**Hand-over after the customer visit: remote-controlled walking spider kit**

The customer packs building sets for a large toy manufacturer, which reopens the price every year. It wants an eight-legged spider that children build themselves and then drive by remote control. It needs 30,000 kits a year. The aim is 17 euros ex works, without handset and carton, and next year's talks will ask for less.

What it must do:
- Walk forward and back at 100 mm/s or more on a table, and turn on the spot.
- Lift its feet at least 20 mm, for cables and carpet edges.
- Stand safely when it is switched off.
- Run 0.7 h on a 3.7 V rechargeable supply, charged through the micro-USB lead that the customer packs.
- Obey the customer's 2.4 GHz handset.
- Survive a child holding its legs while the drive is on.

Limits:
- Shops show it walking on a stand in a clear box, 450 mm long, 250 wide and 200 high inside. It must fit with its legs in any position.
- 700 g at most, ready to walk.
- Dry indoor floors only.

Building:
- Age 8 and up, to EN 71 and EN 62115. Children must not reach the battery without a tool.
- Everything the child assembles goes together by hand, with 40 N at most on any one joint, and comes apart again. No glue.
- It must mate with the sets already sold: holes at 8.0 mm pitch and 4.9 mm across, pins of 4.8 mm, cross-shaped axles 4.8 mm over the tips with 1.8 mm arms, and studs 4.8 mm across and 1.6 mm high.

The customer leaves processes and suppliers to us.

---

**What the brief loads**

At 700 g the spider weighs 6.9 N; I aim for about 620 g, or 6.1 N. Walking is a light load. The hard case is a child holding a leg while the motor pushes, so stall torque sizes the drive line. Turning on the spot needs left and right legs that run independently. Standing without power needs feet that are always down in a stable pattern.

**One crank for four legs**

Two servos a leg would walk well, but that is sixteen servos. At one euro each they take 16 of the 17 euros. A linkage on a turning crank needs one motor a side.

A Jansen leg has six moving links besides its crank. A Klann leg has four: coupler, lower rocker, upper rocker and leg. Over eight legs that saves sixteen links, so I take Klann.

The fixed pivots and all link lengths keep to the 8 mm grid. The throw is 16 mm, both rockers are 48 mm, and the coupler is 64 mm to its rocker and 112 mm to the knee. The foot lifts about 32 mm. Half the size would lift 16 mm and miss the 20. One and a half times the size would stretch to about 590 mm, too long for the box. At this size the claws reach about 395 mm.

Each side has one crankshaft with two throws half a turn apart, and each throw works a front and a rear leg. Each side therefore always has a front and a rear foot low, though the body pitches by about 2 degrees between steps. Front and rear legs lie one 8 mm layer apart, so their couplers fit side by side on the crank pin that they share.

**Getting two motors between the side gears**

The gears that drive the crankshafts stand 20.1 mm either side of the middle, which leaves 40.2 mm for a module that keeps one width along gears and motors. Two size 130 motors laid flat would fill all of it with their 20.1 mm cans. On edge, with their 15.1 mm flats side by side at 16 mm centres, they take 31.1 mm and leave room for walls.

The motors point forward and the cranks lie across, so the train must turn a corner. A worm does that in one stage. With an overall efficiency near 0.35, though, the crank would get 0.0007 x 129.5 x 0.35 = 0.032 N m, and I estimate that walking takes 0.043 at its peak. A crown gear and spur stages, greased, should reach 0.6.

The stages are 10:24, 10:34, 10:34 and 10:28 in the module, then 12:20 outside it at 16 mm centres, for 129.5:1.

- Running torque: 0.0007 x 129.5 x 0.6 = 0.054 N m at each crank, against the 0.043 needed.
- Stalled: 0.0024 x 129.5 x 0.6 = 0.19 N m.
- Speed: about 96 rpm unloaded and 68 at running torque. At 127 mm a turn that is 144 mm/s.

**What a held leg does to the drive**

Without any loss before it, the last wheel in the module sees 0.0024 x 77.7 = 0.19 N m, or 19 N at its 9.8 mm pitch radius. On a 2.7 mm face at module 0.7, with a form factor of 0.3, that is about 34 MPa, against some 65 at acetal's yield. The PA6 pinion it meets is weaker when moist and has to be worked out.

The crankshaft's cross axles are the tightest place. Their cross section has a torsion constant of about 15 mm⁴, so 186 N mm gives 186 x 1.8 / 15 = 22 MPa in shear. Acetal yields in shear at about 38, but the sum leaves out the arms' sharp inner corners, which must be rounded and worked out. The drive axle winds up some 6 degrees over its free 8 mm, and the inner crank pin twice that over 16 mm when an outer leg is held. The crank pins bend as well. Each motor has its own resettable fuse. A stalled motor draws 3.7 / (2.7 + 0.6 + 0.4) = 1 A and trips it in a few seconds.

**Axles, pins and beams**

Steel axles would be stiffer. The 62 cross axles add up to 1.66 m and about 23 cm³, so steel would add some 145 g and bring the spider to about 765 g. They are acetal, as are the pins and the outside gears. Beams, panels and connectors are ABS, which gives dry acetal-on-ABS bearings at the leg joints.

A friction pin has slotted fingers with a ramped lip that springs open in the hole's recess and lets go again when pulled. I estimate 15 N to push it in and 20 to pull it out. Hips, knees and rocker pins are smooth 4.7 mm pins without the friction band; at the cranks and fixed pivots the links turn on cross axles. Each crankshaft is stacked from webs with cross holes and from cross axles, so every joint is keyed without glue. It runs in two walls 72 mm apart.

**Sixty-six moulded shapes, many times over**

A kit has about 620 pieces, so the year needs over 18 million. Injection moulding is the only sensible process for the plastic. The price asks for few moulds used often. One 7-hole beam serves as upper rocker, lower rocker and bracing, in two colours, and one shin serves sixteen places.

Most beams part at half their thickness, with 0.6 degrees of draft each way. Waisted pockets between the holes keep the walls even. Studs and cross holes grip by a few hundredths, so their moulds must hold 0.01 mm.

The two gear pins in each module are steel, 2 x 28 mm, cold headed with a collar that stops them in the frame. Turning 60,000 a year would waste bar and time.

**A closed module, built from its frame**

The child gets the electrics in one finished module. A moulded gear frame carries both gear pins, the stub axles of the output gears and the bulkhead into which the motors press. One piece thus sets the centre distances inside the module, and the whole train drops into the case. Meshing gears alternate between acetal and PA6, except the two acetal gears outside.

Bought parts are the motors, the screws, the foam tape and a 550 mAh pouch cell with its protection board. Behind the motors lie the cell and, above it, the board for radio, bridges, fuses and charger. Seven leads run inside, on three plugs. No cable leaves the module. Four tapping screws close the lid, so the cell is out of reach without a screwdriver.

**Building and mending**

The child adds head and abdomen to the module, then builds two side boxes, each with its crankshaft and four legs. The boxes push on from the sides and cross beams tie them below. The lower pivot axles, each shared by two rockers, go in last. To change a leg, the child has to take off its side box and open it.

Moulded hole distances scatter, and a long pin through three pieces cannot rock to take that up. The bent strips therefore meet the top panel at only two pins, one long and one short.

**Check against the brief**

- Speed, 100 mm/s: 144 worked out; to be tested, since hard ABS feet may slip on polished tables.
- Reverse and turning on the spot: each side runs both ways on its own motor; how well the feet skid round is to be tested.
- Foot lift, 20 mm: met, about 32.
- Standing switched off: a front and a rear foot are low on each side at any crank angle. It may rock a little on three feet when the sides stop at different angles. That gear friction holds the cranks is to be tested.
- Run time, 0.7 h on 3.7 V: at the estimated peak load the motors and radio draw 0.71 A, and 0.55 / 0.71 = 0.77 h; to be tested.
- Charging lead: the module's side has an 8.6 x 3.4 mm opening for a micro-USB socket. The socket isn't in the model yet; the lead's fit is to be checked.
- Handset: a 2.4 GHz radio is planned, but not yet drawn on the board; pairing to be tested.
- Held legs: not shown. The PA6 pinion, the axles' corners and the bending of the crank pins have to be worked out; fuse timing is to be tested. Walking peaks come close to the fuse's 0.35 A holding current, so a thick rug may trip it; both fuses need a higher one that a stall still trips.
- Box, 450 x 250 x 200 mm: met, about 395 x 218 x 163 mm at full stretch. The stand, not in the model yet, has 37 mm of height left.
- Mass, 700 g: 620 estimated; to be weighed.
- Dry indoor use: met; the joints are open and have no seals.
- Hand force, 40 N: about 30 for a long pin or a foot's ball and 34 for a brick on two studs, but 45 for the ball and 51 for the brick if the moulds add 0.01 mm to their 0.02 mm grip, so their sockets must give more; to be tested, cross axles included. Parts that go square onto three or more pins at once miss it: a side box's five take about 75 N to push on and 100 to pull off, and each leg's second shin takes 45 N on three, plus two cross axles. All but two pins under each such part must become plain pegs without a lip.
- Mating sizes: met. Holes are 4.9 mm at 8 mm pitch, pins and axles 4.8, axle arms 1.8 and studs 4.8 x 1.6, apart from the grip and running allowances.
- EN 71 and EN 62115: to be tested. Claws and fangs end 1.8 mm across, and the cell lies behind screws. Finger traps at the outside gears and between links must be checked, and guarded if need be.
- Price, 17 euros and less next year: not shown; pieces, moulds and module assembly must be costed before release. Shared moulds, two plain brushed motors, plastic gears and headed pins serve it.

Two more weak spots are the crankshaft's wind-up and the round plastic holes at its inner journal and crank pins, where the tips of cross axles run and will cause wear. If trials show too much of either, the crankshaft needs stiffer axles with round journals.

design.py (build123d, millimetres) builds the pieces and their assembly, and ends with product, the parts list, where each made piece names the folder of its shop programs. Its other words: bodies: what moves as one, the first standing still; joins: how the copies of a body hold; joints: a tree, each at 0 in the pose drawn; loops: pins that close a linkage; couples: gears, screws, belts and cables; cables: drawn only; order: each copy with the way it comes from, and how far; show: about six seconds of the product at work; yearly: how many are made in a year; spec: the ratings, loads, sizes and flows of such a product; drives: what moves each axis; balances: it walks, flies, swims or balances. Part 1 of 3:

FILE: design.py
"""Remote-controlled walking spider: a beam-and-pin kit with eight Klann legs and a two-motor power module.

x points forward and y to the spider's left. Each side has one crankshaft with two throws, and each throw works a front and a rear leg.
"""
import math
from collections import namedtuple
from functools import cache

from build123d import *


# ---- The building system: 8 mm pitch, 4.9 mm holes, 4.8 mm pins, cross axles and studs
PITCH = 8
THICK = 7.8  # along a hole
WIDE = 7.6  # across a beam; 7.4 would leave too thin a rim
DRAFT, EDGE = 0.6, 0.25  # EDGE: the radius round a face
HOLE = 4.9
RECESS, RECESS_DEEP, RECESS_LEAD, SHOULDER = 6.2, 0.9, 20, 0.2  # takes a pin's collar or lip; its wall and its chamfered shoulder lead the pin in
POCKET_WIDE, POCKET_DEEP = 5.2, 2.8  # coring between two holes
TUBE = 6.8  # round a hole that crosses a pocket
AXLE, AXLE_ARM = 4.8, 1.8
CROSS, CROSS_ARM = 4.74, 1.9  # a cross hole grips the axle's tips
STOP, STOP_THICK = 6.2, 0.8
PIN, SMOOTH_PIN, PIN_BAND, PIN_BORE = 4.8, 4.7, 4.94, 2.9  # the band gives a friction pin its grip
# A pin goes in with about 15 N and comes out with about 20, over a long pin's ridge with 30; its fingers strain 1.2 % in the hole
PIN_LIP, LIP_LEAD, LIP_BACK = 5.24, 25, 40  # over the fingers; degrees of the nose, and of the ramp by which the lip lets go
PIN_RIDGE, RIDGE_BACK = 5.18, 25
COLLAR, COLLAR_HALF = 5.6, 0.7
PIN_SLOT, PIN_SLOT_LONG, LIP_ROOM = 1.2, 5.8, 2.88
RIDGE_WINDOW, RIDGE_WINDOW_ENDS = 2.8, (-2.4, 5.1)  # lets the ridge give; from the middle of its pitch
STUD, STUD_HIGH, STUD_BORE, BAR = 4.8, 1.6, 2.8, 3.2
PLATE_HIGH, BRICK_HIGH = 3.2, 9.6
STUD_GRIP = 0.02  # a stud seats with 17 N, a bar with 30; like the cross holes they need brick moulds, which hold 0.01
LEAD = 0.3  # chamfer on what is pushed together
WALL = 1.2
HALF, RADIUS = THICK / 2, WIDE / 2
SEAT = HALF - RECESS_DEEP  # from the middle of a hole to the shoulder that a lip catches

# ---- The Klann linkage of a front leg, in pitches from the crank axis
THROW = 2
LOWER_PIVOT, UPPER_PIVOT = (7, -2), (3, 7)
ROCKER = 6
COUPLER_TO_ROCKER, COUPLER_TO_KNEE = 8, 14
HIP_TO_KNEE, HIP_TO_SHIN = 8, 11
SHIN_BEND, SHIN_STEP, SHIN_END = 6, 2, 4
BALL, BALL_REACH, BALL_BORE, BALL_SEAT = 6, 16, 1.3, 3
TOE_LONG, TOE_ANGLE = 18.5, 5
ROCKER_SWING, KNEE_SWING, HIP_SWING = (41, 82), (-84.5, -50.5), (60.5, 128)  # lower rocker and leg from the coupler, upper rocker from the leg

# ---- Layers of a side box, in pitches from the middle; a rear leg lies one layer further out than its front leg
INNER_WALL, OUTER_WALL = 4, 13
INNER_COUPLER, OUTER_COUPLER = 6, 10
DRIVE_LAYER = 3
TOP_ROW, BOTTOM_ROW = 5, -2

# ---- Head and abdomen
HEAD_ROW, BACK_ROW = 5, 8
FANG_REACH, FANG_LONG, FANG_ANGLE, FANG_TIP_ANGLE = 16, 22, 30, 78
FANG_POCKET = (4.2, 7.4)
TOOTH_TIP, TOOTH_RIDGE = 1.8, 7  # across its point; degrees by which back and belly fall away from their ridge
EYE, EYE_DISH = 7.8, 0.5
JAW_LOW, NECK_LOW = 3.7, 5.4  # the low ends of the slopes
HEAD_HOLES = range(4, 8)
HEAD_PLAN = [(53, 10), (53.4, 20.5), (20.1, 27.9), (20.1, 16), (38, 16), (38, 10)]  # a head panel's wing
HEAD_DROOP = [(16, RADIUS), (22, 3), (28, 0.8)]  # across the wing, above its holes
HEAD_TUBE = (20.1, 38, 16)  # its ends, and its distance from the middle
CURVE_BACK = [(-16, RADIUS), (-3.5, 1.6), (RADIUS, -6.5)]  # the front panel's back, from its top row of holes
SIDE_PLAN = [(-77, -2), (-35, -2), (-33, 0.8), (-6, -1.5), (6, -14), (4, -16.5), (-29, -19), (-37, -35), (-66, -35), (-77, -22)]
SIDE_BULGE = [(4, 3.9), (-14, 7.6), (-36, 9.5)]  # height, and how far the skin stands out
SIDE_SHOULDER = (1.9, 1.5)  # between its hubs the skin turns inward, and runs level from this distance and height

# ---- Power module, with its origin on the output axis
OUTPUT_ROW = 2
CASE_FRONT, CASE_STEP, CASE_TAIL, CASE_NOSE = 12, -52, -100, -108
CASE_NARROW, CASE_WIDE = 11.9, 19.9  # half widths
CASE_FLOOR, SEAM, STEP_TOP, CASE_TOP = -12, 12, 19.9, 27.9
RIDGE_FRONT = -4
WING = (-96, -64)
SOCKET, SOCKET_PLAY = 7, 0.2
FLANK_HOLES = [(-16, -8), (-8, 0), (8, 0), (-8, 8), (0, 8), (8, 8)]
FLANK_INNER = CASE_WIDE - HALF - SEAT
SCREW, SCREW_LONG, SCREW_HEAD, SCREW_HEAD_HIGH = 2.2, 9.5, 4.2, 1.8
SCREW_SEAT, SCREW_PILOT, BOSS = 7.5, 1.7, 6.6
BOARD_SCREWS = [(-94.4, 0), (-55, 0)]
CASE_SCREWS = [(-21.8, 16.2), (-21.8, -16.2)]
BOARD_ENDS, BOARD_WIDE, BOARD_THICK, BOARD_TONGUE = (-97.6, -51.9), 21, 1.2, (5.5, 12)
BOARD_PEG, BOARD_PEG_HOLE, BOARD_PEG_OFF = 1.5, 1.7, -3.9  # one beside each screw locates the board
PLAY = 0.1  # on each side of what is located in the case
USB_AT, BUTTON_AT, LAMP_AT = -87, -87, -80
PLUGS = {"cell": (-69.2, -7.3), "left": (-60.1, 6.6), "right": (-60.1, -6.6)}
PLUG_PITCH, PLUG_HIGH, PLUG_OFFSET = 2, 6, 0.55  # JST PH; its pins stand off its middle
VOLTS, WIRE = 3.7, 1
CELL, CELL_AT, TAPE = (32, 20, 10), -74.7, 1

# ---- Gears: module, teeth, profile shift
Teeth = namedtuple("Teeth", "module count shift")
MOTOR_PINION, CROWN = Teeth(0.5, 10, 0), Teeth(0.5, 24, 0)
FINE_PINION, FINE_WHEEL = Teeth(0.5, 10, 0.4), Teeth(0.5, 34, -0.4)
LAST_PINION, LAST_WHEEL = Teeth(0.7, 10, 0.4), Teeth(0.7, 28, -0.4)
KIT_PINION, KIT_WHEEL = Teeth(1, 12, 0.25), Teeth(1, 20, -0.25)
PRESSURE_ANGLE, BACKLASH, PINION_TIP, WHEEL_TIP = 20, 0.2, 0.9, 1  # backlash and tips in modules
CROWN_FACE, CROWN_BACKLASH = (5.9, 6.7), 0.1  # radii between which its teeth stand; their play beyond the pinion's, in modules
LOW_PIN = (-LAST_WHEEL.module * (LAST_PINION.count + LAST_WHEEL.count) / 2, 0)
HIGH_PIN = (LOW_PIN[0], FINE_WHEEL.module * (FINE_PINION.count + FINE_WHEEL.count) / 2)
GEAR_PIN, GEAR_PIN_END, GEAR_PIN_COLLAR, GEAR_BORE = 2, 14, 0.6, 2.1  # the pins are borne in the middle and at both ends
PRESS = 0.04  # interference of steel in plastic
GATE_DIMPLE, GATE_DEEP = 2, 0.5  # sinks a gate's stub under the gear's face

# ---- Where the faces lie along the gears' axes, from the middle outward; every gear has 0.25 of end play or more
WEB, THRUST, THRUST_PAD = 0.8, 1.1, 3.6  # the frame's web parts left from right; gears run on its pads and on the pins' collars
THIRD_LANES = (1.2, 3, 6.5)  # wheel, pinion
SECOND_LANES = (1.2, 7, 9.2)  # pinion, wheel
CROWN_LANES = (6.6, 6.9, 10.3, 11.1, 11.9)  # thrust collar, pinion, boss, disc
OUTPUT_LANES = (3.6, 6.3, 7.4, 12.6)  # wheel, the floor of its cross socket, hub
PLATE_PADS, PLATE_AT, PLATE_OUT, PLATE_WIDE = (11.95, 9.35), 12.3, 14.5, 3.8  # the pads bear the crown and the second gear
STUB, STUB_SHOULDER, STUB_LANES, STUB_PLAY, OUTPUT_HUB = 4.4, 5.8, (3.45, 6.1), 0.2, 8  # the frame's stub axles bear the output gears under their teeth
BULKHEAD, FRAME_TOP = (1.6, 12.6, 6.5), 14  # thickness, half width and half height of the wall that carries the motors

# ---- Size 130 motor
MOTOR_D, MOTOR_FLATS, MOTOR_LONG, MOTOR_CAP, MOTOR_TABS = 20.1, 15.1, 25, 5, 3
MOTOR_SHAFT, MOTOR_SHAFT_LONG, MOTOR_BOSS, MOTOR_BOSS_HIGH, MOTOR_TAIL = 2, 6, 6.1, 1.6, 1.5  # the rear bearing is as wide as the boss, and stands out by MOTOR_TAIL
MOTOR_RPM, MOTOR_OHMS, MOTOR_IDLE = 13000, 2.7, 0.15  # amperes without load
FUSE_OHMS, BRIDGE_OHMS = 0.6, 0.4  # in series with a motor: its PTC fuse when cold; the cell and two transistors
MOTOR_TORQUE, MOTOR_STALL = 0.0007, 0.0024  # N m, at 0.4 A and stalled at 1 A
EFFICIENCY = 0.6  # with teeth, gear pins and stub axles greased: 0.3 g of synthetic grease for plastic gears, NLGI 1
MOTOR_AT = (-25.4, 8)
MOTOR_RIBS = (-29, -42)
PINION_FROM, PINION_FLOOR = 2.7, 0.9  # the shaft's end seats on the floor of the pinion's bore

X, Y, Z = Vector(1, 0, 0), Vector(0, 1, 0), Vector(0, 0, 1)
LOW = (Align.CENTER, Align.CENTER, Align.MIN)
ALONG_X, ALONG_Y = Plane.YZ.location, Plane(origin=(0, 0, 0), x_dir=X, z_dir=Y).location


# ======== Features that many pieces share
def drafted(depth):
    return depth * math.tan(math.radians(DRAFT))


def polar(length, angle):
    return length * math.cos(math.radians(angle)), length * math.sin(math.radians(angle))


def mirrored(half):
    """A whole outline from the corners on one side of the x axis."""
    return [*half, *[(x, -y) for x, y in reversed(half)]]


def facing(at, way):
    return Plane(origin=at, z_dir=way).location


def rims(part, axis=Axis.Z):
    """The outer edges of the two faces that lie furthest along an axis."""
    faces = part.faces().group_by(axis)
    return [edge for face in faces[0] + faces[-1] for edge in face.outer_wire().edges()]


@cache
def pin_hole(both_ends=True):
    """Round hole along z. With both_ends it has two recesses and two core pins; else one of each, at +z."""
    mouth = RECESS / 2 - (RECESS_DEEP - SHOULDER) * math.tan(math.radians(RECESS_LEAD))
    upper = [(HOLE / 2 + drafted(SEAT), SEAT), (mouth, SEAT + SHOULDER), (RECESS / 2, HALF), (RECESS / 2, HALF + 0.1), (0, HALF + 0.1)]
    lower = [*[(r, -z) for r, z in reversed(upper)], (HOLE / 2, 0)] if both_ends else [(0, -HALF - 0.1), (HOLE / 2 - drafted(HALF + 0.1), -HALF - 0.1)]
    with BuildPart() as hole:
        with BuildSketch(Plane.XZ):
            Polygon(*lower, *upper, align=None)
        revolve(axis=Axis.Z)
    return hole.part


@cache
def cross(tips, arm):
    with BuildSketch() as section:
        Rectangle(2 * tips, arm)
        Rectangle(arm, 2 * tips)
        Circle(tips / 2, mode=Mode.INTERSECT)
    return section.sketch


@cache
def cross_hole(half=HALF + 0.1):
    with BuildPart() as hole:
        extrude(cross(CROSS, CROSS_ARM), half, both=True, taper=-DRAFT)
    return hole.part


@cache
def cross_socket(deep):
    """Blind cross hole that opens toward +z from z = 0."""
    with BuildPart() as hole:
        extrude(cross(CROSS - 0.02, CROSS_ARM - drafted(deep) / 2), deep, taper=-DRAFT)
    return hole.part


@cache
def cross_seat():
    """Cross hole through a fork's cheek, from z = 0 outward: straight where it grips, then flared."""
    with BuildPart() as hole:
        extrude(cross(CROSS - 0.02, CROSS_ARM), SEAT)
        extrude(Pos(0, 0, SEAT) * cross(CROSS - 0.02, CROSS_ARM), HALF + 0.2 - SEAT, taper=-5)
    return hole.part


@cache
def pockets(span):
    """The waisted pockets in both faces between two holes, span apart along x."""
    with BuildPart() as cores:
        for side in (1, -1):
            with BuildSketch(Plane.XY.offset(side * HALF)):
                Rectangle(span, POCKET_WIDE)
                with GridLocations(span, 0, 2, 1):
                    Circle(RADIUS, mode=Mode.SUBTRACT)
            extrude(amount=-side * POCKET_DEEP, taper=DRAFT)
    return cores.part


@cache
def channel(long, wide):
    """A slot through a piece along z, in which a pin's lip springs open."""
    with BuildPart() as slot:
        with BuildSketch():
            Rectangle(long, wide)
        extrude(amount=HALF + 0.1, both=True, taper=-DRAFT)
    return slot.part


@cache
def hub():
    with BuildPart() as barrel:
        with BuildSketch():
            Circle(RADIUS)
        extrude(amount=HALF, both=True, taper=DRAFT)
        fillet(rims(barrel), EDGE)
    return barrel.part


def block(x0, x1, y0, y1, z0, z1):
    """A box that narrows from z0 toward z1."""
    with BuildPart() as box:
        with BuildSketch(Plane.XY.offset(z0)):
            with Locations(((x0 + x1) / 2, (y0 + y1) / 2)):
                Rectangle(abs(x1 - x0), abs(y1 - y0))
        extrude(amount=z1 - z0, taper=DRAFT)
    return box.part


def post(at, d, z0, z1):
    """A round boss or core pin that narrows from z0 toward z1."""
    with BuildPart() as cone:
        with BuildSketch(Plane.XY.offset(z0)):
            with Locations(at):
                Circle(d / 2)
        extrude(amount=z1 - z0, taper=DRAFT)
    return cone.part


def peg(at, d, z0, z1):
    """A straight round peg or bore from z0, with a lead-in at z1."""
    back = math.copysign(LEAD, z0 - z1)
    with BuildPart() as shape:
        with BuildSketch(Plane.XZ):
            Polygon((0, z0), (d / 2, z0), (d / 2, z1 + back), (d / 2 - LEAD, z1), (0, z1), align=None)
        revolve(axis=Axis.Z)
    return Pos(at) * shape.part


def bore(at, d, mouth, floor, lead=LEAD):
    """A straight hole along z with a lead-in at its mouth."""
    with BuildPart() as hole:
        with BuildSketch(Plane.XZ):
            Polygon((0, mouth), (d / 2 + lead, mouth), (d / 2, mouth + math.copysign(LEAD, floor - mouth)), (d / 2, floor), (0, floor), align=None)
        revolve(axis=Axis.Z)
    return Pos(at) * hole.part


# ======== Beams
def row(count):
    return [(k, 0) for k in range(count)]


def ell(long, short):
    return [(0, k) for k in range(short - 1, 0, -1)] + row(long)


SHIN = row(SHIN_BEND + 1) + [(SHIN_BEND + k, k) for k in range(1, SHIN_STEP + 1)] + [(SHIN_BEND + SHIN_STEP, k) for k in range(SHIN_STEP + 1, SHIN_END + 1)]


def liftarm(cells, crosses=()):
    """A beam through a chain of holes, given in pitches; crosses: the holes that grip an axle."""
    holes = [Vector(cell) * PITCH for cell in cells]
    bends = [b for a, b, c in zip(holes, holes[1:], holes[2:]) if (b - a).cross(c - b).length > 0]
    corners = [holes[0], *bends, holes[-1]]
    with BuildPart() as beam:
        with BuildSketch():
            for a, b in zip(corners, corners[1:]):
                SlotCenterPoint((a + b) / 2, b, WIDE)
        extrude(amount=HALF, both=True, taper=DRAFT)
        fillet(rims(beam), EDGE)
        add([Pos(at) * (cross_hole() if k in crosses else pin_hole()) for k, at in enumerate(holes)], mode=Mode.SUBTRACT)
        add([Plane((a + b) / 2, x_dir=b - a, z_dir=Z) * core for a, b in zip(holes, holes[1:]) for core in pockets(round((b - a).length, 2)).solids()], mode=Mode.SUBTRACT)
    return beam.part


def make_beam_2():
    return liftarm(row(2))


def make_beam_3():
    return liftarm(row(3))


def make_beam_7():
    return liftarm(row(7))


def make_beam_9():
    return liftarm(row(9))


def make_beam_11():
    return liftarm(row(11))


def make_beam_13():
    return liftarm(row(13))


def make_beam_15():
    return liftarm(row(15))


def make_corner_beam():
    return liftarm(ell(4, 2))


HEAD_BEAM = ell(6, 3), [5]  # the cross hole grips the cheeks' axle


def make_head_beam():
    return liftarm(*HEAD_BEAM)


def make_pivot_beam():
    return liftarm(row(3), [0])


def make_link():
    return liftarm(row(2), [0, 1])


def make_crank():
    return liftarm(row(THROW + 1), [0, THROW])


def make_middle_web():
    return liftarm(row(2 * THROW + 1), [0, 2 * THROW])


def make_shin():
    return liftarm(SHIN, [0, len(SHIN) - 1])


STRIP = row(5) + [(4 + 0.6 * k, 0.8 * k) for k in range(1, 6)]  # bent on a 3-4-5 triangle


def make_bent_strip():
    return liftarm(STRIP)


FRAME_FACE = [(x, y) for x in (-2, 2) for y in (-3, -1, 1, 3)]
FRAME_LONG = [(x, y) for x in (-2, 2) for y in (-2, 0, 2)]
FRAME_SHORT = [(x, y) for x in (-1, 0, 1) for y in (-3, 3)]


def frame_pockets():
    """The faces are sunk between their rims, round the hubs and over the tubes of the holes that cross."""
    inner, outer = SEAT - 1, SEAT - 0.6
    with BuildPart() as cores:
        for side in (1, -1):
            with BuildSketch(Plane.XY.offset(side * HALF)):
                with GridLocations(4 * PITCH + outer - inner, 0, 2, 1):
                    Rectangle(inner + outer, 6 * PITCH)
                with GridLocations(0, 6 * PITCH + outer - inner, 1, 2):
                    Rectangle(3 * PITCH, inner + outer)
                with Locations(*[Vector(cell) * PITCH for cell in FRAME_FACE]):
                    Circle(RADIUS, mode=Mode.SUBTRACT)
            extrude(amount=-side * 2.4, taper=DRAFT)
        with Locations(*[Pos(x * PITCH, y * PITCH) * ALONG_X for x, y in FRAME_LONG], *[Pos(x * PITCH, y * PITCH) * ALONG_Y for x, y in FRAME_SHORT]):
            Cylinder(TUBE / 2, WIDE, mode=Mode.SUBTRACT)
    return cores.part


def make_frame():
    """Open frame, 5 x 7, with holes through its face and through its edges in turn."""
    with BuildPart() as frame:
        with BuildSketch():
            RectangleRounded(4 * PITCH + WIDE, 6 * PITCH + WIDE, RADIUS)
        extrude(amount=HALF, both=True, taper=DRAFT)
        fillet(rims(frame), EDGE)
        add([channel(4 * PITCH - WIDE, 6 * PITCH - WIDE), frame_pockets()], mode=Mode.SUBTRACT)
        add([Pos(x * PITCH, y * PITCH) * pin_hole() for x, y in FRAME_FACE], mode=Mode.SUBTRACT)
        for cells, across in ((FRAME_LONG, X), (FRAME_SHORT, Y)):
            for cell in cells:
                at = Vector(cell) * PITCH
                out = across * math.copysign(1, at.dot(across))
                add(Plane(at - out * (SEAT + 1), x_dir=out, z_dir=Z) * channel(2, RECESS), mode=Mode.SUBTRACT)
                add(facing(at, out) * pin_hole(False), mode=Mode.SUBTRACT)
    return frame.part


# ======== Connectors
def cross_block(pitches):
    """Round holes along z and, one pitch on, a cross hole along y in a tube between two cheeks."""
    end = pitches * PITCH
    with BuildPart() as piece:
        with BuildSketch():
            SlotCenterPoint((end, 0), (0, 0), WIDE)
        extrude(amount=HALF, both=True, taper=DRAFT)
        with BuildSketch(Plane.XZ):
            SlotCenterPoint((0, 0), (end, 0), THICK + 0.02)
        extrude(amount=PITCH, both=True, mode=Mode.INTERSECT)
        with BuildPart(mode=Mode.SUBTRACT):
            for side in (1, -1):
                with BuildSketch(Plane.XY.offset(side * HALF)):
                    with Locations((end, 0)):
                        Rectangle(2 * PITCH, POCKET_WIDE)
                    with Locations((end - PITCH, 0)):
                        Circle(RADIUS, mode=Mode.SUBTRACT)
                extrude(amount=-side * POCKET_DEEP, taper=DRAFT)
            add(Pos(end + PITCH / 2, 0) * channel(PITCH, POCKET_WIDE - 2 * drafted(HALF)))
            with Locations(Pos(end, 0) * ALONG_Y):
                Cylinder(TUBE / 2, WIDE, mode=Mode.SUBTRACT)
        add([*[Pos(k * PITCH, 0) * pin_hole() for k in range(pitches)], Pos(end, 0) * ALONG_Y * cross_hole()], mode=Mode.SUBTRACT)
        for k in range(1, pitches):
            add(Pos((k - 0.5) * PITCH, 0) * pockets(PITCH), mode=Mode.SUBTRACT)
    return piece.part


def make_cross_block_2():
    return cross_block(1)


def make_head_spine():
    return cross_block(2)


def make_cross_block_3():
    """Cross holes along z at both ends, and a round hole along y between them."""
    with BuildPart() as piece:
        with BuildSketch():
            SlotCenterToCenter(2 * PITCH, WIDE)
        extrude(amount=HALF, both=True, taper=DRAFT)
        fillet(rims(piece), EDGE)
        add([Pos(-PITCH, 0) * cross_hole(), Pos(PITCH, 0) * cross_hole(), ALONG_Y * pin_hole()], mode=Mode.SUBTRACT)
    return piece.part


CHEEK_IN, CHEEK_OUT = PITCH / 2 + 0.15, PITCH - 0.1


def make_split_bracket():
    """A fork with two cross holes along z; its foot has a round hole along x."""
    with BuildPart() as piece:
        with BuildSketch(Plane.YZ):
            with BuildLine():
                foot = [(-PITCH + y, z) for y, z in (polar(RADIUS, 130), polar(RADIUS, 180), polar(RADIUS, 230))]
                fork = [(-RADIUS, CHEEK_OUT), (PITCH, CHEEK_OUT), (PITCH, CHEEK_IN), (-CHEEK_IN, CHEEK_IN)]
                Polyline(foot[0], *mirrored(fork), foot[2])
                ThreePointArc(*foot)
            make_face()
        extrude(amount=2 * PITCH, both=True, taper=DRAFT)
        with BuildSketch():
            with BuildLine():
                nose = [(-PITCH + x, y) for x, y in (polar(RADIUS - 0.1, 90), polar(RADIUS - 0.1, 180), polar(RADIUS - 0.1, 265))]
                ThreePointArc(*nose)
                Polyline(nose[2], (-HALF, -CHEEK_IN + 0.1), (-HALF, -2 * PITCH), (HALF, -2 * PITCH), (HALF, 0))
                RadiusArc((HALF, 0), (0, HALF), -HALF)
                Line((0, HALF), nose[0])
            make_face()
        extrude(amount=PITCH, both=True, mode=Mode.INTERSECT)
        add(Pos(0, -PITCH) * ALONG_X * pin_hole(), mode=Mode.SUBTRACT)
        add([Rot(turn, 0, 0) * Pos(x, 0, HALF) * cross_seat() for x in (0, -PITCH) for turn in (0, 180)], mode=Mode.SUBTRACT)
    return piece.part


def make_sleeve():
    with BuildPart() as piece:
        add(hub())
        add(pin_hole(), mode=Mode.SUBTRACT)
    return piece.part


def make_bush():
    with BuildPart() as piece:
        add(hub())
        add(cross_hole(), mode=Mode.SUBTRACT)
    return piece.part


def make_joiner():
    """A tube, two pitches long along x, that takes a pin at each end."""
    with BuildPart() as piece:
        with Locations(Pos(PITCH / 2, 0) * ALONG_X):
            Cylinder(RADIUS, PITCH + THICK)
        fillet(rims(piece, Axis.X), EDGE)
        add([facing((0, 0, 0), -X) * pin_hole(False), facing((PITCH, 0, 0), X) * pin_hole(False)], mode=Mode.SUBTRACT)
        add(Pos(PITCH / 2, 0) * channel(PITCH - 2 * SEAT, COLLAR + 0.05), mode=Mode.SUBTRACT)
    return piece.part


# ======== Pins and axles: along x, with the middle of their first pitch at the origin
def shank(at, friction, over, back):
    """Outline of one pitch of a pin, on to the top of the ramp behind its lip or ridge."""
    r, top = (PIN if friction else SMOOTH_PIN) / 2, over / 2 + 0.02
    band = [(at - 1.5, r), (at - 0.8, PIN_BAND / 2), (at + 0.8, PIN_BAND / 2), (at + 1.5, r)] if friction else []
    return [(at - SEAT - 0.1, r), *band, (at + SEAT, r), (at + SEAT + (top - r) / math.tan(math.radians(back)), top)]


def pin_half(pitches, friction):
    """A hollow, slotted pin from its collar at x = PITCH / 2 to its snap lip. Lip and ridge are oval, so that they close to the size of the hole."""
    last, nose = pitches * PITCH, 0.55
    ridges = range(PITCH, last, PITCH)
    outline = [(PITCH / 2, COLLAR / 2), (PITCH / 2 + COLLAR_HALF, COLLAR / 2)]
    for at in ridges:
        outline += shank(at, friction, PIN_RIDGE, RIDGE_BACK)
    outline += shank(last, friction, PIN_LIP, LIP_BACK)
    outline += [(last + HALF - nose, PIN_LIP / 2 + 0.02), (last + HALF, PIN_LIP / 2 - nose * math.tan(math.radians(LIP_LEAD)))]
    outline += [(last + HALF, PIN_BORE / 2 + drafted(last)), (PITCH / 2, PIN_BORE / 2)]
    with BuildPart() as half:
        with BuildSketch():
            Polygon(*reversed(outline), align=None)
        revolve(axis=Axis.X)
        with Locations((last + HALF, 0)):
            Box(2 * PIN_SLOT_LONG, PIN_SLOT, PITCH, mode=Mode.SUBTRACT)
        for at in ridges:
            with Locations((at + sum(RIDGE_WINDOW_ENDS) / 2, 0)):
                Box(RIDGE_WINDOW_ENDS[1] - RIDGE_WINDOW_ENDS[0], RIDGE_WINDOW, PITCH, mode=Mode.SUBTRACT)
        for at in (*ridges, last):
            with BuildSketch(Plane.YZ.offset(at + SEAT)):
                Circle(PITCH / 2)
                SlotOverall(PIN_LIP if at == last else PIN_RIDGE, PIN + 0.06, mode=Mode.SUBTRACT)
            extrude(amount=PITCH - 2 * SEAT, mode=Mode.SUBTRACT)
    return half.part


def pin(pitches, friction):
    with BuildPart() as piece:
        add(pin_half(pitches - 1, friction))
        add(Pos(PITCH, 0) * Rot(0, 0, 180) * pin_half(1, friction))
    return piece.part


def make_friction_pin_2():
    return pin(2, True)


def make_friction_pin_3():
    return pin(3, True)


def make_smooth_pin():
    return pin(2, False)


def spline(start, end):
    """A length of cross axle with led-in ends."""
    with BuildPart() as length:
        extrude(Plane.YZ.offset(start) * cross(AXLE + 1, AXLE_ARM), end - start)
        with BuildSketch():
            Polygon((start, 0), (end, 0), (end, AXLE / 2 - 0.4), (end - 0.4, AXLE / 2), (start + 0.4, AXLE / 2), (start, AXLE / 2 - 0.4), align=None)
        revolve(axis=Axis.X, mode=Mode.INTERSECT)
    return length.part


def axle(pitches, stop=False):
    with BuildPart() as piece:
        add(spline(-HALF - stop * STOP_THICK / 2, (pitches - 1) * PITCH + HALF))
        if stop:
            with Locations(Pos(-HALF - STOP_THICK / 2, 0) * ALONG_X):
                Cylinder(STOP / 2, STOP_THICK)
    return piece.part


def make_axle_2():
    return axle(2)


def make_axle_3():
    return axle(3)


def make_axle_4():
    return axle(4)


def make_axle_5():
    return axle(5)


def make_axle_7():
    return axle(7)


def make_stop_axle_3():
    return axle(3, stop=True)


def make_stop_axle_8():
    return axle(8, stop=True)


def make_axle_pin():
    with BuildPart() as piece:
        add(pin_half(1, False))
        add(spline(-HALF, PITCH / 2 + COLLAR_HALF))
        with Locations(Pos(PITCH / 2, 0) * ALONG_X):
            Cylinder(PIN / 2, COLLAR_HALF, align=LOW)
    return piece.part


def make_hub_pin():
    """A hub with a round hole along z and a friction pin along x."""
    with BuildPart() as piece:
        add(hub())
        with Locations(ALONG_X):
            Cylinder(COLLAR / 2, PITCH / 2, align=LOW)
        add(pin_half(1, True))
        add(pin_hole(), mode=Mode.SUBTRACT)
    return piece.part


def hub_axle(pitches):
    """A hub with a round hole along z and so many pitches of cross axle along x."""
    with BuildPart() as piece:
        add(hub())
        add(spline(0, pitches * PITCH + HALF))
        add(pin_hole(), mode=Mode.SUBTRACT)
    return piece.part


def make_hub_axle():
    return hub_axle(3)


def make_short_hub_axle():
    return hub_axle(1)


# ======== Feet and fangs
def tooth(long):
    """A pointed tooth along x on a hub, with an arched back at -y and a pocket in each flank."""
    root, tip = RADIUS - 0.1, TOOTH_TIP / 2
    with BuildPart() as piece:
        with BuildSketch():
            with BuildLine():
                ThreePointArc((0, -root), (long / 2, 0.7 - root), (long, -tip))
                Polyline((long, -tip), (long, tip), (0, root), (0, -root))
            make_face()
        extrude(amount=HALF, both=True, taper=TOOTH_RIDGE)
        with BuildSketch(Plane.XZ):
            with BuildLine():
                for side in (1, -1):
                    ThreePointArc((0, side * root), (long / 2, side * (root - 0.35)), (long + 0.1, side * tip))
                Line((0, root), (0, -root))
                Line((long + 0.1, tip), (long + 0.1, -tip))
            make_face()
        extrude(amount=PITCH, both=True, mode=Mode.INTERSECT)
        add(hub())
        add(pin_hole(), mode=Mode.SUBTRACT)
        for side in (1, -1):
            with BuildSketch(Plane.XY.offset(side * WALL / 2)):
                Polygon((4.2, -1.9), (0.7 * long, -0.85), (0.7 * long, 0.25), (4.2, 1.5), align=None)
            extrude(amount=side * HALF, taper=-DRAFT, mode=Mode.SUBTRACT)
    return piece.part


def make_toe():
    return tooth(TOE_LONG)


def make_fang():
    return tooth(FANG_LONG)


SOCKET_END = BALL_REACH - BALL / 2 - 1


def make_ball_holder():
    """A hub with a cross hole along z and a flanged socket for a bar along x."""
    floor = SOCKET_END - BALL_SEAT
    with BuildPart() as piece:
        add(hub())
        with BuildSketch():
            collar, waist = RADIUS - 0.2, RADIUS - 0.9
            Polygon((2, 0), (SOCKET_END, 0), (SOCKET_END, collar), (SOCKET_END - 1.2, collar), (SOCKET_END - 1.2, waist), (5.4, waist), (5.4, collar), (2, collar), align=None)
        revolve(axis=Axis.X)
        add(cross_hole(), mode=Mode.SUBTRACT)
        add([ALONG_X * bore((0, 0), BAR - STUD_GRIP, SOCKET_END, floor), ALONG_X * post((0, 0), BAR - 2 * LEAD - 0.4, floor, RADIUS)], mode=Mode.SUBTRACT)
    return piece.part


def make_ball():
    """The foot: a ball at the origin on a hollow bar along -x."""
    end = SOCKET_END - BALL_SEAT - BALL_REACH
    with BuildPart() as piece:
        Sphere(BALL / 2, rotation=(0, 90, 0))
        add(ALONG_X * peg((0, 0), BAR, 0, end))
        add(ALONG_X * post((0, 0), BALL_BORE, end, 0.4), mode=Mode.SUBTRACT)
    return piece.part


def fluted_arm():
    """A connector's arm, along x from the middle of its hub."""
    with BuildPart() as arm:
        with Locations(ALONG_X):
            Cylinder(RADIUS - 0.2, PITCH + HALF, align=LOW)
        fillet(arm.edges().group_by(Axis.X)[-1], EDGE)
        with Locations(Pos(PITCH - 0.4, 0) * ALONG_X):
            with GridLocations(2 * HALF - 0.4, 2 * HALF - 0.4, 2, 2):
                Box(HALF - 0.4, HALF - 0.4, THICK - 2, mode=Mode.SUBTRACT)
    return arm.part


def make_fang_stalk():
    """A hub with a round hole along z, and an arm with a cross socket."""
    with BuildPart() as piece:
        add([hub(), fluted_arm()])
        add([pin_hole(), Pos(PITCH / 2, 0) * ALONG_X * cross_socket(PITCH)], mode=Mode.SUBTRACT)
    return piece.part


def fang_arm_pocket():
    """Cores the sloping arm from below."""
    with BuildPart() as pocket:
        with BuildSketch(Plane.XZ.offset(-2 * PITCH)):
            with Locations((sum(FANG_POCKET) / 2, 0)):
                Rectangle(FANG_POCKET[1] - FANG_POCKET[0], AXLE_ARM + 0.2)
        extrude(amount=2 * PITCH, taper=DRAFT)
        split(bisect_by=(Rot(0, 0, FANG_ANGLE) * Plane.XZ).offset(AXLE / 2 - 0.2), keep=Keep.BOTTOM)
    return pocket.part


def make_fang_arm():
    """An angled connector: a hub with a round hole along z, an arm with a cross socket along -x, and a second arm that slopes toward the fang."""
    with BuildPart() as piece:
        add([hub(), Rot(0, 0, 180) * fluted_arm(), Rot(0, 0, FANG_ANGLE) * fluted_arm()])
        add([pin_hole(), Rot(0, 0, 180) * Pos(PITCH / 2, 0) * ALONG_X * cross_socket(PITCH), fang_arm_pocket()], mode=Mode.SUBTRACT)
    return piece.part


# ======== Bricks: one pitch wide, along x, with z = 0 at their underside
BRICK_HOLE = BRICK_HIGH - HALF  # the height of a hole through a brick


def stud_places(count):
    return [((k - (count - 1) / 2) * PITCH, 0) for k in range(count)]


def stud(at, top):
    return peg(at, STUD, top, top + STUD_HIGH) - post(at, STUD_BORE, top + STUD_HIGH, top)


def stud_socket(at):
    return bore(at, STUD - STUD_GRIP, 0, STUD_HIGH + 0.1, lead=0.1)


def brick(count, high):
    """A plain block with a socket under each stud's place."""
    end = (count - 1) * PITCH / 2 + HALF
    with BuildPart() as body:
        add(block(-end, end, -HALF, HALF, 0, high))
        add([stud_socket(at) for at in stud_places(count)], mode=Mode.SUBTRACT)
    return body.part


def make_plate_4():
    with BuildPart() as piece:
        add(brick(4, PLATE_HIGH))
        add([stud(at, PLATE_HIGH) for at in stud_places(4)])
    return piece.part


def make_cross_brick():
    """Brick, 1 x 2, with a cross hole along y."""
    with BuildPart() as piece:
        add(brick(2, BRICK_HIGH))
        add([stud(at, BRICK_HIGH) for at in stud_places(2)])
        add([post((1.15 * x, y), STUD_BORE + 0.4, 0, BRICK_HIGH - WALL) for x, y in stud_places(2)] + [Pos(0, 0, BRICK_HOLE) * ALONG_Y * cross_hole()], mode=Mode.SUBTRACT)
    return piece.part


def slope_brick(count, low, belly):
    """A brick whose top falls toward +x, to the height low; it is arched by belly."""
    end = (count - 1) * PITCH / 2 + HALF

    def under(drop):
        """All that lies so far under the top."""
        rear, middle, front = (-end, BRICK_HIGH - drop), (0, (BRICK_HIGH + low) / 2 + belly - drop), (end, low - drop)
        with BuildPart() as body:
            with BuildSketch(Plane.XZ):
                with BuildLine():
                    ThreePointArc(rear, middle, front) if belly else Line(rear, front)
                    Polyline(front, (end, 0), (-end, 0), rear)
                make_face()
            extrude(amount=PITCH, both=True)
        return body.part

    with BuildPart() as piece:
        add(brick(count, BRICK_HIGH))
        add(under(0), mode=Mode.INTERSECT)
        add([post(at, STUD - 0.3, 0, BRICK_HIGH) & under(WALL + 0.3) for at in stud_places(count)], mode=Mode.SUBTRACT)
    return piece.part


def make_jaw_slope():
    return slope_brick(1, JAW_LOW, 0)


def make_neck_slope():
    return slope_brick(2, NECK_LOW, 1.1)


def make_eye():
    """A round tile with a dished face."""
    with BuildPart() as piece:
        add(post((0, 0), EYE, 0, PLATE_HIGH))
        fillet(piece.edges().group_by(Axis.Z)[-1], EDGE)
        add([stud_socket((0, 0)), post((0, 0), EYE - 2 * WALL, PLATE_HIGH, PLATE_HIGH - EYE_DISH)], mode=Mode.SUBTRACT)
    return piece.part


# ======== Head panels: x and y as in the spider, z from the head's row
def droop(sink):
    """All that lies under the left head panel's wing, or under a surface so far below it."""
    top, middle, edge = [(y, z - sink) for y, z in HEAD_DROOP]
    with BuildPart() as body:
        with BuildSketch(Plane.YZ):
            with BuildLine():
                ThreePointArc(top, middle, edge)
                Polyline(edge, (edge[0], -40), (0, -40), (0, top[1]), top)
            make_face()
        extrude(amount=12 * PITCH, both=True)
    return body.part


def make_left_head_panel():
    """A row of four round holes along y, a swept wing, and behind it a tube with a cross socket."""
    rear, front = HEAD_HOLES[0] * PITCH, HEAD_HOLES[-1] * PITCH
    start, end, off = HEAD_TUBE
    with BuildPart() as wing:
        with BuildSketch(Plane.XY.offset(-PITCH)):
            Polygon(*HEAD_PLAN, align=None)
        extrude(amount=2 * PITCH)
        add(droop(0), mode=Mode.INTERSECT)
        add(droop(WALL), mode=Mode.SUBTRACT)
    with BuildPart() as tube:
        with BuildSketch(Plane.YZ.offset(start)):
            with Locations((off, 0)):
                Circle(RADIUS + 0.2)
                Rectangle(RADIUS + 0.2, SEAT, align=Align.MIN)
        extrude(amount=end - start, taper=DRAFT)
        add(block(start + PITCH + WALL, end - WALL, off - STUD / 2, off + STUD / 2, -PITCH, RADIUS - 1.8), mode=Mode.SUBTRACT)
        add(Plane((start + PITCH, off, 0), x_dir=Y, z_dir=-X) * cross_socket(PITCH + 0.1), mode=Mode.SUBTRACT)
    with BuildPart() as piece:
        with BuildSketch():
            Polygon((0, PITCH - HALF), (2 * front, PITCH - HALF), (2 * front, PITCH + HALF), (front - HALF, PITCH + HALF), (front - HALF, PITCH + SEAT), (0, PITCH + SEAT), align=None)
        extrude(amount=HALF, both=True, taper=DRAFT)
        with BuildSketch(Plane.XZ):
            SlotCenterPoint(((rear + front) / 2, 0), (front, 0), WIDE)
        extrude(amount=2 * PITCH, both=True, mode=Mode.INTERSECT)
        add([wing.part, tube.part])
        add([facing((x * PITCH, PITCH, 0), -Y) * pin_hole(x == HEAD_HOLES[-1]) for x in HEAD_HOLES], mode=Mode.SUBTRACT)
    return piece.part


def make_right_head_panel():
    with BuildPart() as piece:
        add(mirror(make_left_head_panel(), about=Plane.XZ, mode=Mode.PRIVATE))
    return piece.part


# ======== Abdomen: x and y as in the spider, z from the back's row
FLAT_HOLES = range(-10, -3)
FLAT_FRONT, FLAT_HALF = -3, PITCH + HALF


def make_flat_panel():
    rear, front = FLAT_HOLES[0] * PITCH, FLAT_FRONT * PITCH
    with BuildPart() as piece:
        with BuildSketch(Plane.XZ):
            SlotCenterPoint(((rear + front) / 2, 0), (front, 0), THICK)
            Polygon((rear - HALF, 0), (rear - HALF + drafted(HALF), -HALF), (rear, -HALF), (rear, 0), align=None)
        extrude(amount=FLAT_HALF, both=True)
        add(Pos(front + 1, 0) * channel(PITCH + 2.2, PITCH + 0.2), mode=Mode.SUBTRACT)
        room = block(rear - LIP_ROOM + 0.05, front - 5.4, SEAT - PITCH, PITCH - SEAT, -HALF, LIP_ROOM)
        add(room.fillet(LIP_ROOM - 0.2, room.edges().group_by(Axis.Z)[-1].sort_by(Axis.X)[:1]), mode=Mode.SUBTRACT)
        for side in (1, -1):
            with BuildSketch(Plane.XZ.offset(-side * (PITCH - 2))):  # creases that set off the four corner hubs
                for x, way in ((rear, 1), (front, -1)):
                    with Locations((x + way * 2.3, HALF)):
                        Rectangle(3.4, 2.6)
                    with Locations((x, 0)):
                        Circle(HALF - 0.02, mode=Mode.SUBTRACT)
            extrude(amount=PITCH, dir=side * Y, mode=Mode.SUBTRACT)
            add([facing((x * PITCH, side * PITCH, 0), side * Y) * pin_hole(False) for x in FLAT_HOLES], mode=Mode.SUBTRACT)
            add(Pos(front, 0) * Rot(-90 * side, 0, 0) * Pos(0, 0, HALF) * cross_socket(PITCH + 0.1), mode=Mode.SUBTRACT)
    return piece.part


CURVE_HALF = 3 * PITCH + HALF
CURVE_END_HOLES = [(-2 * PITCH, 0), (0, -PITCH)]
CURVE_REAR_HOLES = [(-2 * PITCH, y * PITCH, 0) for y in (-2, 0, 2)]
CURVE_POCKET = [(-12, 2.3), (-3.8, 0.5), (1.2, -4), (-5.4, -3.5), (-12, -2.9)]
CURVE_TOP_HOLES = [(0, y * PITCH, -PITCH) for y in (-2, 2)]


def curve_pocket(side):
    """The sunk field in one end of the curved panel."""
    with BuildPart() as pocket:
        with BuildSketch(Plane.XZ.offset(-side * CURVE_HALF)):
            with BuildLine():
                ThreePointArc(*CURVE_POCKET[:3])
                Polyline(*CURVE_POCKET[2:], CURVE_POCKET[0])
            make_face()
        extrude(amount=HALF + SEAT - WALL, dir=-side * Y, taper=DRAFT)
    return pocket.part


def make_curved_panel():
    rear = CURVE_BACK[0][0]
    with BuildPart() as piece:
        with BuildSketch(Plane.XZ):
            with BuildLine():
                Spline(*CURVE_BACK, tangents=((1, 0), (0.1, -1)))
                Line(CURVE_BACK[-1], (RADIUS + 0.1, -PITCH))
                RadiusArc((RADIUS + 0.1, -PITCH), (0, -PITCH - HALF), HALF)
                RadiusArc((0, -PITCH - HALF), (-HALF, -PITCH), HALF)
                Polyline((-HALF, -PITCH), (-6, -4.6), (rear, -RADIUS))
                ThreePointArc((rear, -RADIUS), (rear - RADIUS, 0), CURVE_BACK[0])
            make_face()
        extrude(amount=CURVE_HALF, both=True)
        add([Pos(x + 0.4, y, z) * hub() for x, y, z in CURVE_TOP_HOLES])
        inner = 3 * PITCH - SEAT
        with BuildSketch(Plane.XY.offset(-2 * PITCH)):
            Polygon(*mirrored([(2.4, 11.3), (-4.6, 11.3), (-4.6, inner), (rear + SEAT, inner), (rear + SEAT, 11.6), (rear - 1.4, 11.6), (rear - 1.4, 4.4), (rear + SEAT, 4.4)]), align=None)
        room = extrude(amount=3 * PITCH, taper=DRAFT, mode=Mode.PRIVATE)
        with BuildSketch(Plane.XZ):
            with BuildLine():
                under = Spline((rear - RADIUS, RADIUS - 1.4), (rear, RADIUS - 1.3), (-4, 0.3), (2.6, -6.5))
                Polyline(under @ 1, (2.6, -3 * PITCH), (rear - RADIUS, -3 * PITCH), under @ 0)
            make_face()
        add(room & extrude(amount=CURVE_HALF, both=True, mode=Mode.PRIVATE), mode=Mode.SUBTRACT)
        add([facing((x, side * 3 * PITCH, z), side * Y) * pin_hole(False) for x, z in CURVE_END_HOLES for side in (1, -1)], mode=Mode.SUBTRACT)
        add([facing(at, -X) * pin_hole(False) for at in CURVE_REAR_HOLES], mode=Mode.SUBTRACT)
        add([curve_pocket(side) for side in (1, -1)], mode=Mode.SUBTRACT)
        add([Pos(at) * pin_hole() for at in CURVE_TOP_HOLES], mode=Mode.SUBTRACT)
        for x, y, z in CURVE_TOP_HOLES:
            with BuildSketch(Plane.XY.offset(z + HALF)):
                SlotCenterPoint((x + PITCH / 2, y), (x, y), RECESS + 0.4)
            extrude(amount=PITCH, taper=-2, mode=Mode.SUBTRACT)
    return piece.part


SIDE_HOLES = (-8, -5)


def bulge(sink):
    """All that lies inside the left side panel's outer skin, or inside a surface so far under it; y is from its hubs' middle."""
    points = [(y - sink, z) for z, y in SIDE_BULGE]
    with BuildPart() as body:
        with BuildSketch(Plane.YZ):
            with BuildLine():
                ThreePointArc(*points)
                Polyline(points[2], (points[2][0], -80), (-60, -80), (-60, 60), (points[0][0], 60), points[0])
            make_face()
        extrude(amount=15 * PITCH, both=True)
    return body.part


def shoulder(sink):
    """All that lies inside the left side panel's shoulder, or inside a surface so far under it."""
    (rear, foot), (front, _) = SIDE_PLAN[:2]
    (y, z), skin = SIDE_SHOULDER, 5.3
    with BuildPart() as body:
        with BuildSketch(Plane.YZ.offset(rear)):
            with BuildLine():
                RadiusArc((y, z - sink), (skin - sink, foot - 0.2), 4.4 - sink)
                Polyline((skin - sink, foot - 0.2), (-HALF, foot - 0.2), (-HALF, z - sink + drafted(y + HALF) * (1 if sink else -1)), (y, z - sink))
            make_face()
        extrude(amount=front - rear)
    return body.part


def make_left_side_panel():
    rear, notch, horn, arch, tip, *lower = SIDE_PLAN
    hubs = [Pos(x * PITCH, 0) * ALONG_Y for x in SIDE_HOLES]
    with BuildPart() as piece:
        with BuildSketch(Plane.XZ):
            with BuildLine():
                Polyline(tip, *lower, rear, notch, horn)
                ThreePointArc(horn, arch, tip)
            make_face()
        extrude(amount=2 * PITCH, both=True)
        add(bulge(0), mode=Mode.INTERSECT)
        add(bulge(WALL), mode=Mode.SUBTRACT)
        add((shoulder(0) - shoulder(WALL)) & (ALONG_Y * block(rear[0] - 0.02, notch[0] + 0.02, -PITCH, PITCH, PITCH, 0.1 - HALF)))
        for at in hubs:
            add([at * post((0, 0), WIDE + 0.4, SIDE_SHOULDER[0], -HALF), at * Pos(0, 0, SIDE_SHOULDER[0]) * Cylinder(RADIUS + 0.2, HALF + 0.9 - SIDE_SHOULDER[0], align=LOW, mode=Mode.PRIVATE)])
        add([at * pin_hole() for at in hubs] + [at * post((0, 0), RECESS + 0.1, PITCH, HALF) for at in hubs], mode=Mode.SUBTRACT)
    return piece.part


def make_right_side_panel():
    with BuildPart() as piece:
        add(mirror(make_left_side_panel(), about=Plane.XZ, mode=Mode.PRIVATE))
    return piece.part


# ======== Gears: along z, with a tooth on +x
@cache
def gear_outline(teeth):
    """Involute teeth."""
    m, count, shift = teeth
    alpha = math.radians(PRESSURE_ANGLE)
    pitch = m * count / 2
    base, root, tip = pitch * math.cos(alpha), pitch - m * (1.25 - shift), pitch + m * (shift + (WHEEL_TIP if shift < 0 else PINION_TIP))

    def flank(r, side, centre):
        roll = math.acos(min(base / r, 1))
        half = (math.pi / 2 + 2 * shift * math.tan(alpha) - BACKLASH / 2) / count + math.tan(alpha) - alpha - math.tan(roll) + roll
        return polar(r, centre + side * math.degrees(half))

    start = max(base, root + 0.1 * m)
    radii = (start, (2 * start + tip) / 3, tip)
    with BuildSketch() as outline:
        with BuildLine():
            for k in range(count):
                centre, after = 360 * k / count, 360 * (k + 1) / count
                ThreePointArc(*[flank(r, -1, centre) for r in radii])
                Line(flank(tip, -1, centre), flank(tip, 1, centre))
                ThreePointArc(*[flank(r, 1, centre) for r in reversed(radii)])
                Polyline(flank(start, 1, centre), flank(root, 1, centre), flank(root, -1, after), flank(start, -1, after))
        make_face()
    return outline.sketch


def toothed(teeth, z0, z1):
    with BuildPart() as wheel:
        extrude(Pos(0, 0, z0) * gear_outline(teeth), z1 - z0, dir=Z)
    return wheel.part


def kit_gear(teeth):
    rim = teeth.module * (teeth.count / 2 - 2.7)
    with BuildPart() as piece:
        add(toothed(teeth, 1 - HALF, HALF - 1))
        if rim > RADIUS + 1:
            add([post((0, 0), 2 * rim, side * HALF, side * 0.9) for side in (1, -1)], mode=Mode.SUBTRACT)
        add(hub())
        add(cross_hole(), mode=Mode.SUBTRACT)
    return piece.part


def make_kit_pinion():
    return kit_gear(KIT_PINION)


def make_kit_wheel():
    return kit_gear(KIT_WHEEL)


PINION_END = MOTOR_SHAFT_LONG + PINION_FLOOR
GATES = {"crown": (3.2, 0, CROWN_LANES[-1]), "second": (5.5, 0, SECOND_LANES[-1]), "third": (5.5, 0, THIRD_LANES[0]), "output": (6, 0, OUTPUT_LANES[0])}  # on the wheels' backs, away from the thrust pads

def dimple(gear):
    with BuildPart() as sunk:
        with Locations(GATES[gear]):
            Cylinder(GATE_DIMPLE / 2, 2 * GATE_DEEP)
    return sunk.part


def make_motor_pinion():
    with BuildPart() as piece:
        add(toothed(MOTOR_PINION, PINION_FROM, PINION_END))
        add(bore((0, 0), MOTOR_SHAFT - PRESS, PINION_FROM, MOTOR_SHAFT_LONG, lead=0.15), mode=Mode.SUBTRACT)
    return piece.part


def crown_tooth(radius):
    """Section of a face gear's tooth at a radius: that of the rack which meshes with the motor's pinion at this pitch."""
    m, count, _ = MOTOR_PINION
    module, alpha = 2 * radius / CROWN.count, math.radians(PRESSURE_ANGLE)
    angle, rolling = math.acos(m * math.cos(alpha) / module), module * count / 2
    pinion = rolling * (math.pi / 2 / count + math.tan(alpha) - alpha - math.tan(angle) + angle)
    half = lambda z: (math.pi * module - CROWN_BACKLASH * m) / 2 - pinion - (MOTOR_AT[1] + rolling - z) * math.tan(angle)
    tip, root = MOTOR_AT[1] + m * (count / 2 - WHEEL_TIP), CROWN_LANES[3]
    return [(-half(tip), tip), (half(tip), tip), (half(root), root), (-half(root), root)]


def make_crown_gear():
    collar, pinion, boss, disc, back = CROWN_LANES
    with BuildPart() as cog:
        for radius in (CROWN_FACE[0], sum(CROWN_FACE) / 2, CROWN_FACE[1]):
            with BuildSketch(Plane.YZ.offset(radius)):
                Polygon(*crown_tooth(radius), align=None)
        loft()
    with BuildPart() as piece:
        add([post((0, 0), THRUST_PAD, pinion, collar), toothed(FINE_PINION, pinion, boss), post((0, 0), 9.2, disc, boss), post((0, 0), 2 * CROWN_FACE[1] + 0.2, back, disc)])
        with PolarLocations(0, CROWN.count):
            add(cog.part)
        add([bore((0, 0), GEAR_BORE, collar, back, lead=0.15), dimple("crown")], mode=Mode.SUBTRACT)
    return piece.part


def compound_gear(name, lanes, inner, outer):
    with BuildPart() as piece:
        add([toothed(inner, *lanes[:2]), toothed(outer, *lanes[1:])])
        add([bore((0, 0), GEAR_BORE, lanes[0], lanes[2], lead=0.15), dimple(name)], mode=Mode.SUBTRACT)
    return piece.part


def make_second_gear():
    return compound_gear("second", SECOND_LANES, FINE_PINION, FINE_WHEEL)


def make_third_gear():
    return compound_gear("third", THIRD_LANES, FINE_WHEEL, LAST_PINION)


def make_output_gear():
    back, face, floor, end = OUTPUT_LANES
    with BuildPart() as piece:
        add([toothed(LAST_WHEEL, back, face), post((0, 0), OUTPUT_HUB, face, end)])
        add([bore((0, 0), STUB + STUB_PLAY, back, floor - 0.9, lead=0.15), Pos(0, 0, floor) * cross_socket(end - floor), dimple("output")], mode=Mode.SUBTRACT)
    return piece.part


def make_output_socket():
    """The journal in the module's flank: a cross socket outside, and inside a cross stub that keys it to the output gear and is pressed in up to the shoulder."""
    floor, step, long = CASE_WIDE - THICK + 1.8, OUTPUT_LANES[3], OUTPUT_LANES[3] - OUTPUT_LANES[2] - 0.2
    with BuildPart() as piece:
        extrude(Pos(0, 0, step) * cross(AXLE + 2 * drafted(long), AXLE_ARM + drafted(long)), -long, taper=DRAFT)
        add(peg((0, 0), AXLE + 0.3, step, step - long), mode=Mode.INTERSECT)
        with Locations((0, 0, step)):
            Cylinder(SOCKET / 2, CASE_WIDE - step, align=LOW)
        add(Pos(0, 0, floor) * cross_socket(CASE_WIDE - floor), mode=Mode.SUBTRACT)
    return piece.part


def make_gear_pin():
    """Headed from wire; it is pressed into the frame up to its collar."""
    r, under = GEAR_PIN / 2, THRUST - GEAR_PIN_COLLAR
    with BuildPart() as piece:
        with BuildSketch(Plane.XZ):
            Polygon((0, -GEAR_PIN_END), (r - 0.15, -GEAR_PIN_END), (r, 0.15 - GEAR_PIN_END), (r, under), (THRUST_PAD / 2, under), (THRUST_PAD / 2, THRUST), (r, THRUST), (r, GEAR_PIN_END - 0.15), (r - 0.15, GEAR_PIN_END), (0, GEAR_PIN_END), align=None)
        revolve(axis=Axis.Z)
    return piece.part


def make_pin_plate():
    """It is pressed onto both gear pins up to the press's stop, with its back PLATE_OUT from the middle of the frame, which sets the gears' end play and the crown's mesh.

    Its holes go through, so the pins' sheared ends stop on nothing.
    """
    pins = [(0, 0), (HIGH_PIN[1], 0)]
    with BuildPart() as piece:
        with BuildSketch(Plane.XY.offset(PLATE_OUT)):
            SlotCenterPoint((HIGH_PIN[1] / 2, 0), pins[1], PLATE_WIDE)
        extrude(amount=PLATE_AT - PLATE_OUT)
        chamfer(piece.edges().group_by(Axis.Z)[-1], LEAD)
        for at, pad in zip(pins, PLATE_PADS):
            add(post(at, PLATE_WIDE - 0.1, PLATE_AT, pad))
            add(bore(at, GEAR_PIN - PRESS, pad, PLATE_OUT, lead=0.15), mode=Mode.SUBTRACT)
    return piece.part


def make_gear_frame():
    """The gearbox's backbone, in the module's axes: a web between the two trains, with pads and stub axles, and a bulkhead into which the motors are pressed."""
    (thick, wide, high), rear, floor = BULKHEAD, MOTOR_AT[0], CASE_FLOOR + WALL
    with BuildPart() as piece:
        with BuildSketch(Plane.XZ):
            Polygon((rear - 1, -high), (rear + 6, floor), (0, floor), (4.5, -3), (4.5, 3), (0, FRAME_TOP), (rear + 9, FRAME_TOP), (rear - 1, high), align=None)
        extrude(amount=WEB, both=True)
        with BuildSketch(Plane.XZ):
            with Locations((rear + thick / 2 - 0.4, 0)):
                Rectangle(thick + 1.1, 2 * high)
        extrude(amount=wide, both=True, taper=DRAFT)
        split(bisect_by=Plane.YZ.offset(rear))
        for side in (1, -1):
            axis = facing((0, 0, 0), side * Y)
            add([axis * post((0, 0), STUB_SHOULDER, WEB, STUB_LANES[0]), axis * peg((0, 0), STUB, *STUB_LANES)])
            add([axis * post((0, 0), STUB / 2, STUB_LANES[1], WEB), ALONG_X * bore((side * MOTOR_AT[1], 0), MOTOR_BOSS - PRESS, rear, rear + 2 * thick)], mode=Mode.SUBTRACT)
        for x, z in (LOW_PIN, HIGH_PIN):
            axis = facing((x, 0, z), Y)
            add(axis * post((0, 0), THRUST_PAD, -WEB, -THRUST))
            add([axis * post((0, 0), THRUST_PAD + 2 * PLAY, WEB, THRUST - GEAR_PIN_COLLAR), axis * bore((0, 0), GEAR_PIN - PRESS, THRUST - GEAR_PIN_COLLAR, -THRUST, lead=0.15)], mode=Mode.SUBTRACT)
    return piece.part


# ======== Power module case
NOSE = CASE_NOSE + PITCH / 2
NOSE_HOLES = [(0, 0), (-PITCH, PITCH), (0, PITCH), (PITCH, PITCH)]
WING_HOLES = [(x, side * 3 * PITCH) for x in range(WING[0] + PITCH, WING[1], PITCH) for side in (1, -1)]
BLIND_HOLES = [(-48, 0), (-32, -PITCH)]  # the motors lie close behind these two, so they are too shallow for a pin
FLANK_DIMPLES = [(-PITCH / 2, PITCH / 2), (PITCH / 2, PITCH / 2)]
PAD_INNER = 15.9
RELIEFS = [(CASE_STEP - 1, -44, PAD_INNER + 1), (-28, -20.6, PAD_INNER + 1), (-12, -5, 14.1)]  # in the flanks' lower edge, from x to x and in to y; shallow beside the motors
RELIEF_TOP = -4.2
FLANK_SEAM, NOSE_SEAM = -12, CASE_NOSE + 2.2  # upright seams, as fine grooves
ROOM_REAR = MOTOR_AT[0] - MOTOR_LONG - 0.3
LIP_WELL = (NOSE + SEAT, NOSE + SEAT + 2)  # the pins in the nose end here
ROOM_TAIL = LIP_WELL[1] + WALL  # a shut wall keeps what is pushed into the nose off cell and board
KEY_WELL = (-18.2, -12.2, 15.7, 18.7)  # takes a key of the lid
BOARD_PEGS = [(x, y + BOARD_PEG_OFF) for x, y in BOARD_SCREWS]


def plan(inset, tail, step):
    """Corners of the case's outline at the seam, or of the room inside it."""
    return mirrored([(CASE_FRONT - 0.1 - inset, CASE_WIDE - inset), (step, CASE_WIDE - inset), (step, CASE_NARROW - inset), (tail, CASE_NARROW - inset)])


def belly(inset):
    """The side view of the lower case: round under the output."""
    r = -CASE_FLOOR - inset
    with BuildPart() as body:
        with BuildSketch(Plane.XZ):
            with BuildLine():
                RadiusArc((0, -r), (r, 0), -r)
                Polyline((r, 0), (r, 2 * SEAM), (2 * CASE_NOSE, 2 * SEAM), (2 * CASE_NOSE, -r), (0, -r))
            make_face()
        extrude(amount=2 * CASE_WIDE, both=True)
    return body.part


def motor_room(x0, x1):
    """What the two motor cans need, from x0 to x1."""
    with BuildPart() as room:
        with BuildSketch(Plane.YZ.offset(x0)):
            with GridLocations(2 * MOTOR_AT[1], 0, 2, 1):
                Circle(MOTOR_D / 2 + 0.05)
            Rectangle(2 * MOTOR_AT[1] + MOTOR_FLATS, 2 * MOTOR_D, mode=Mode.INTERSECT)
        extrude(amount=x1 - x0)
    return room.part
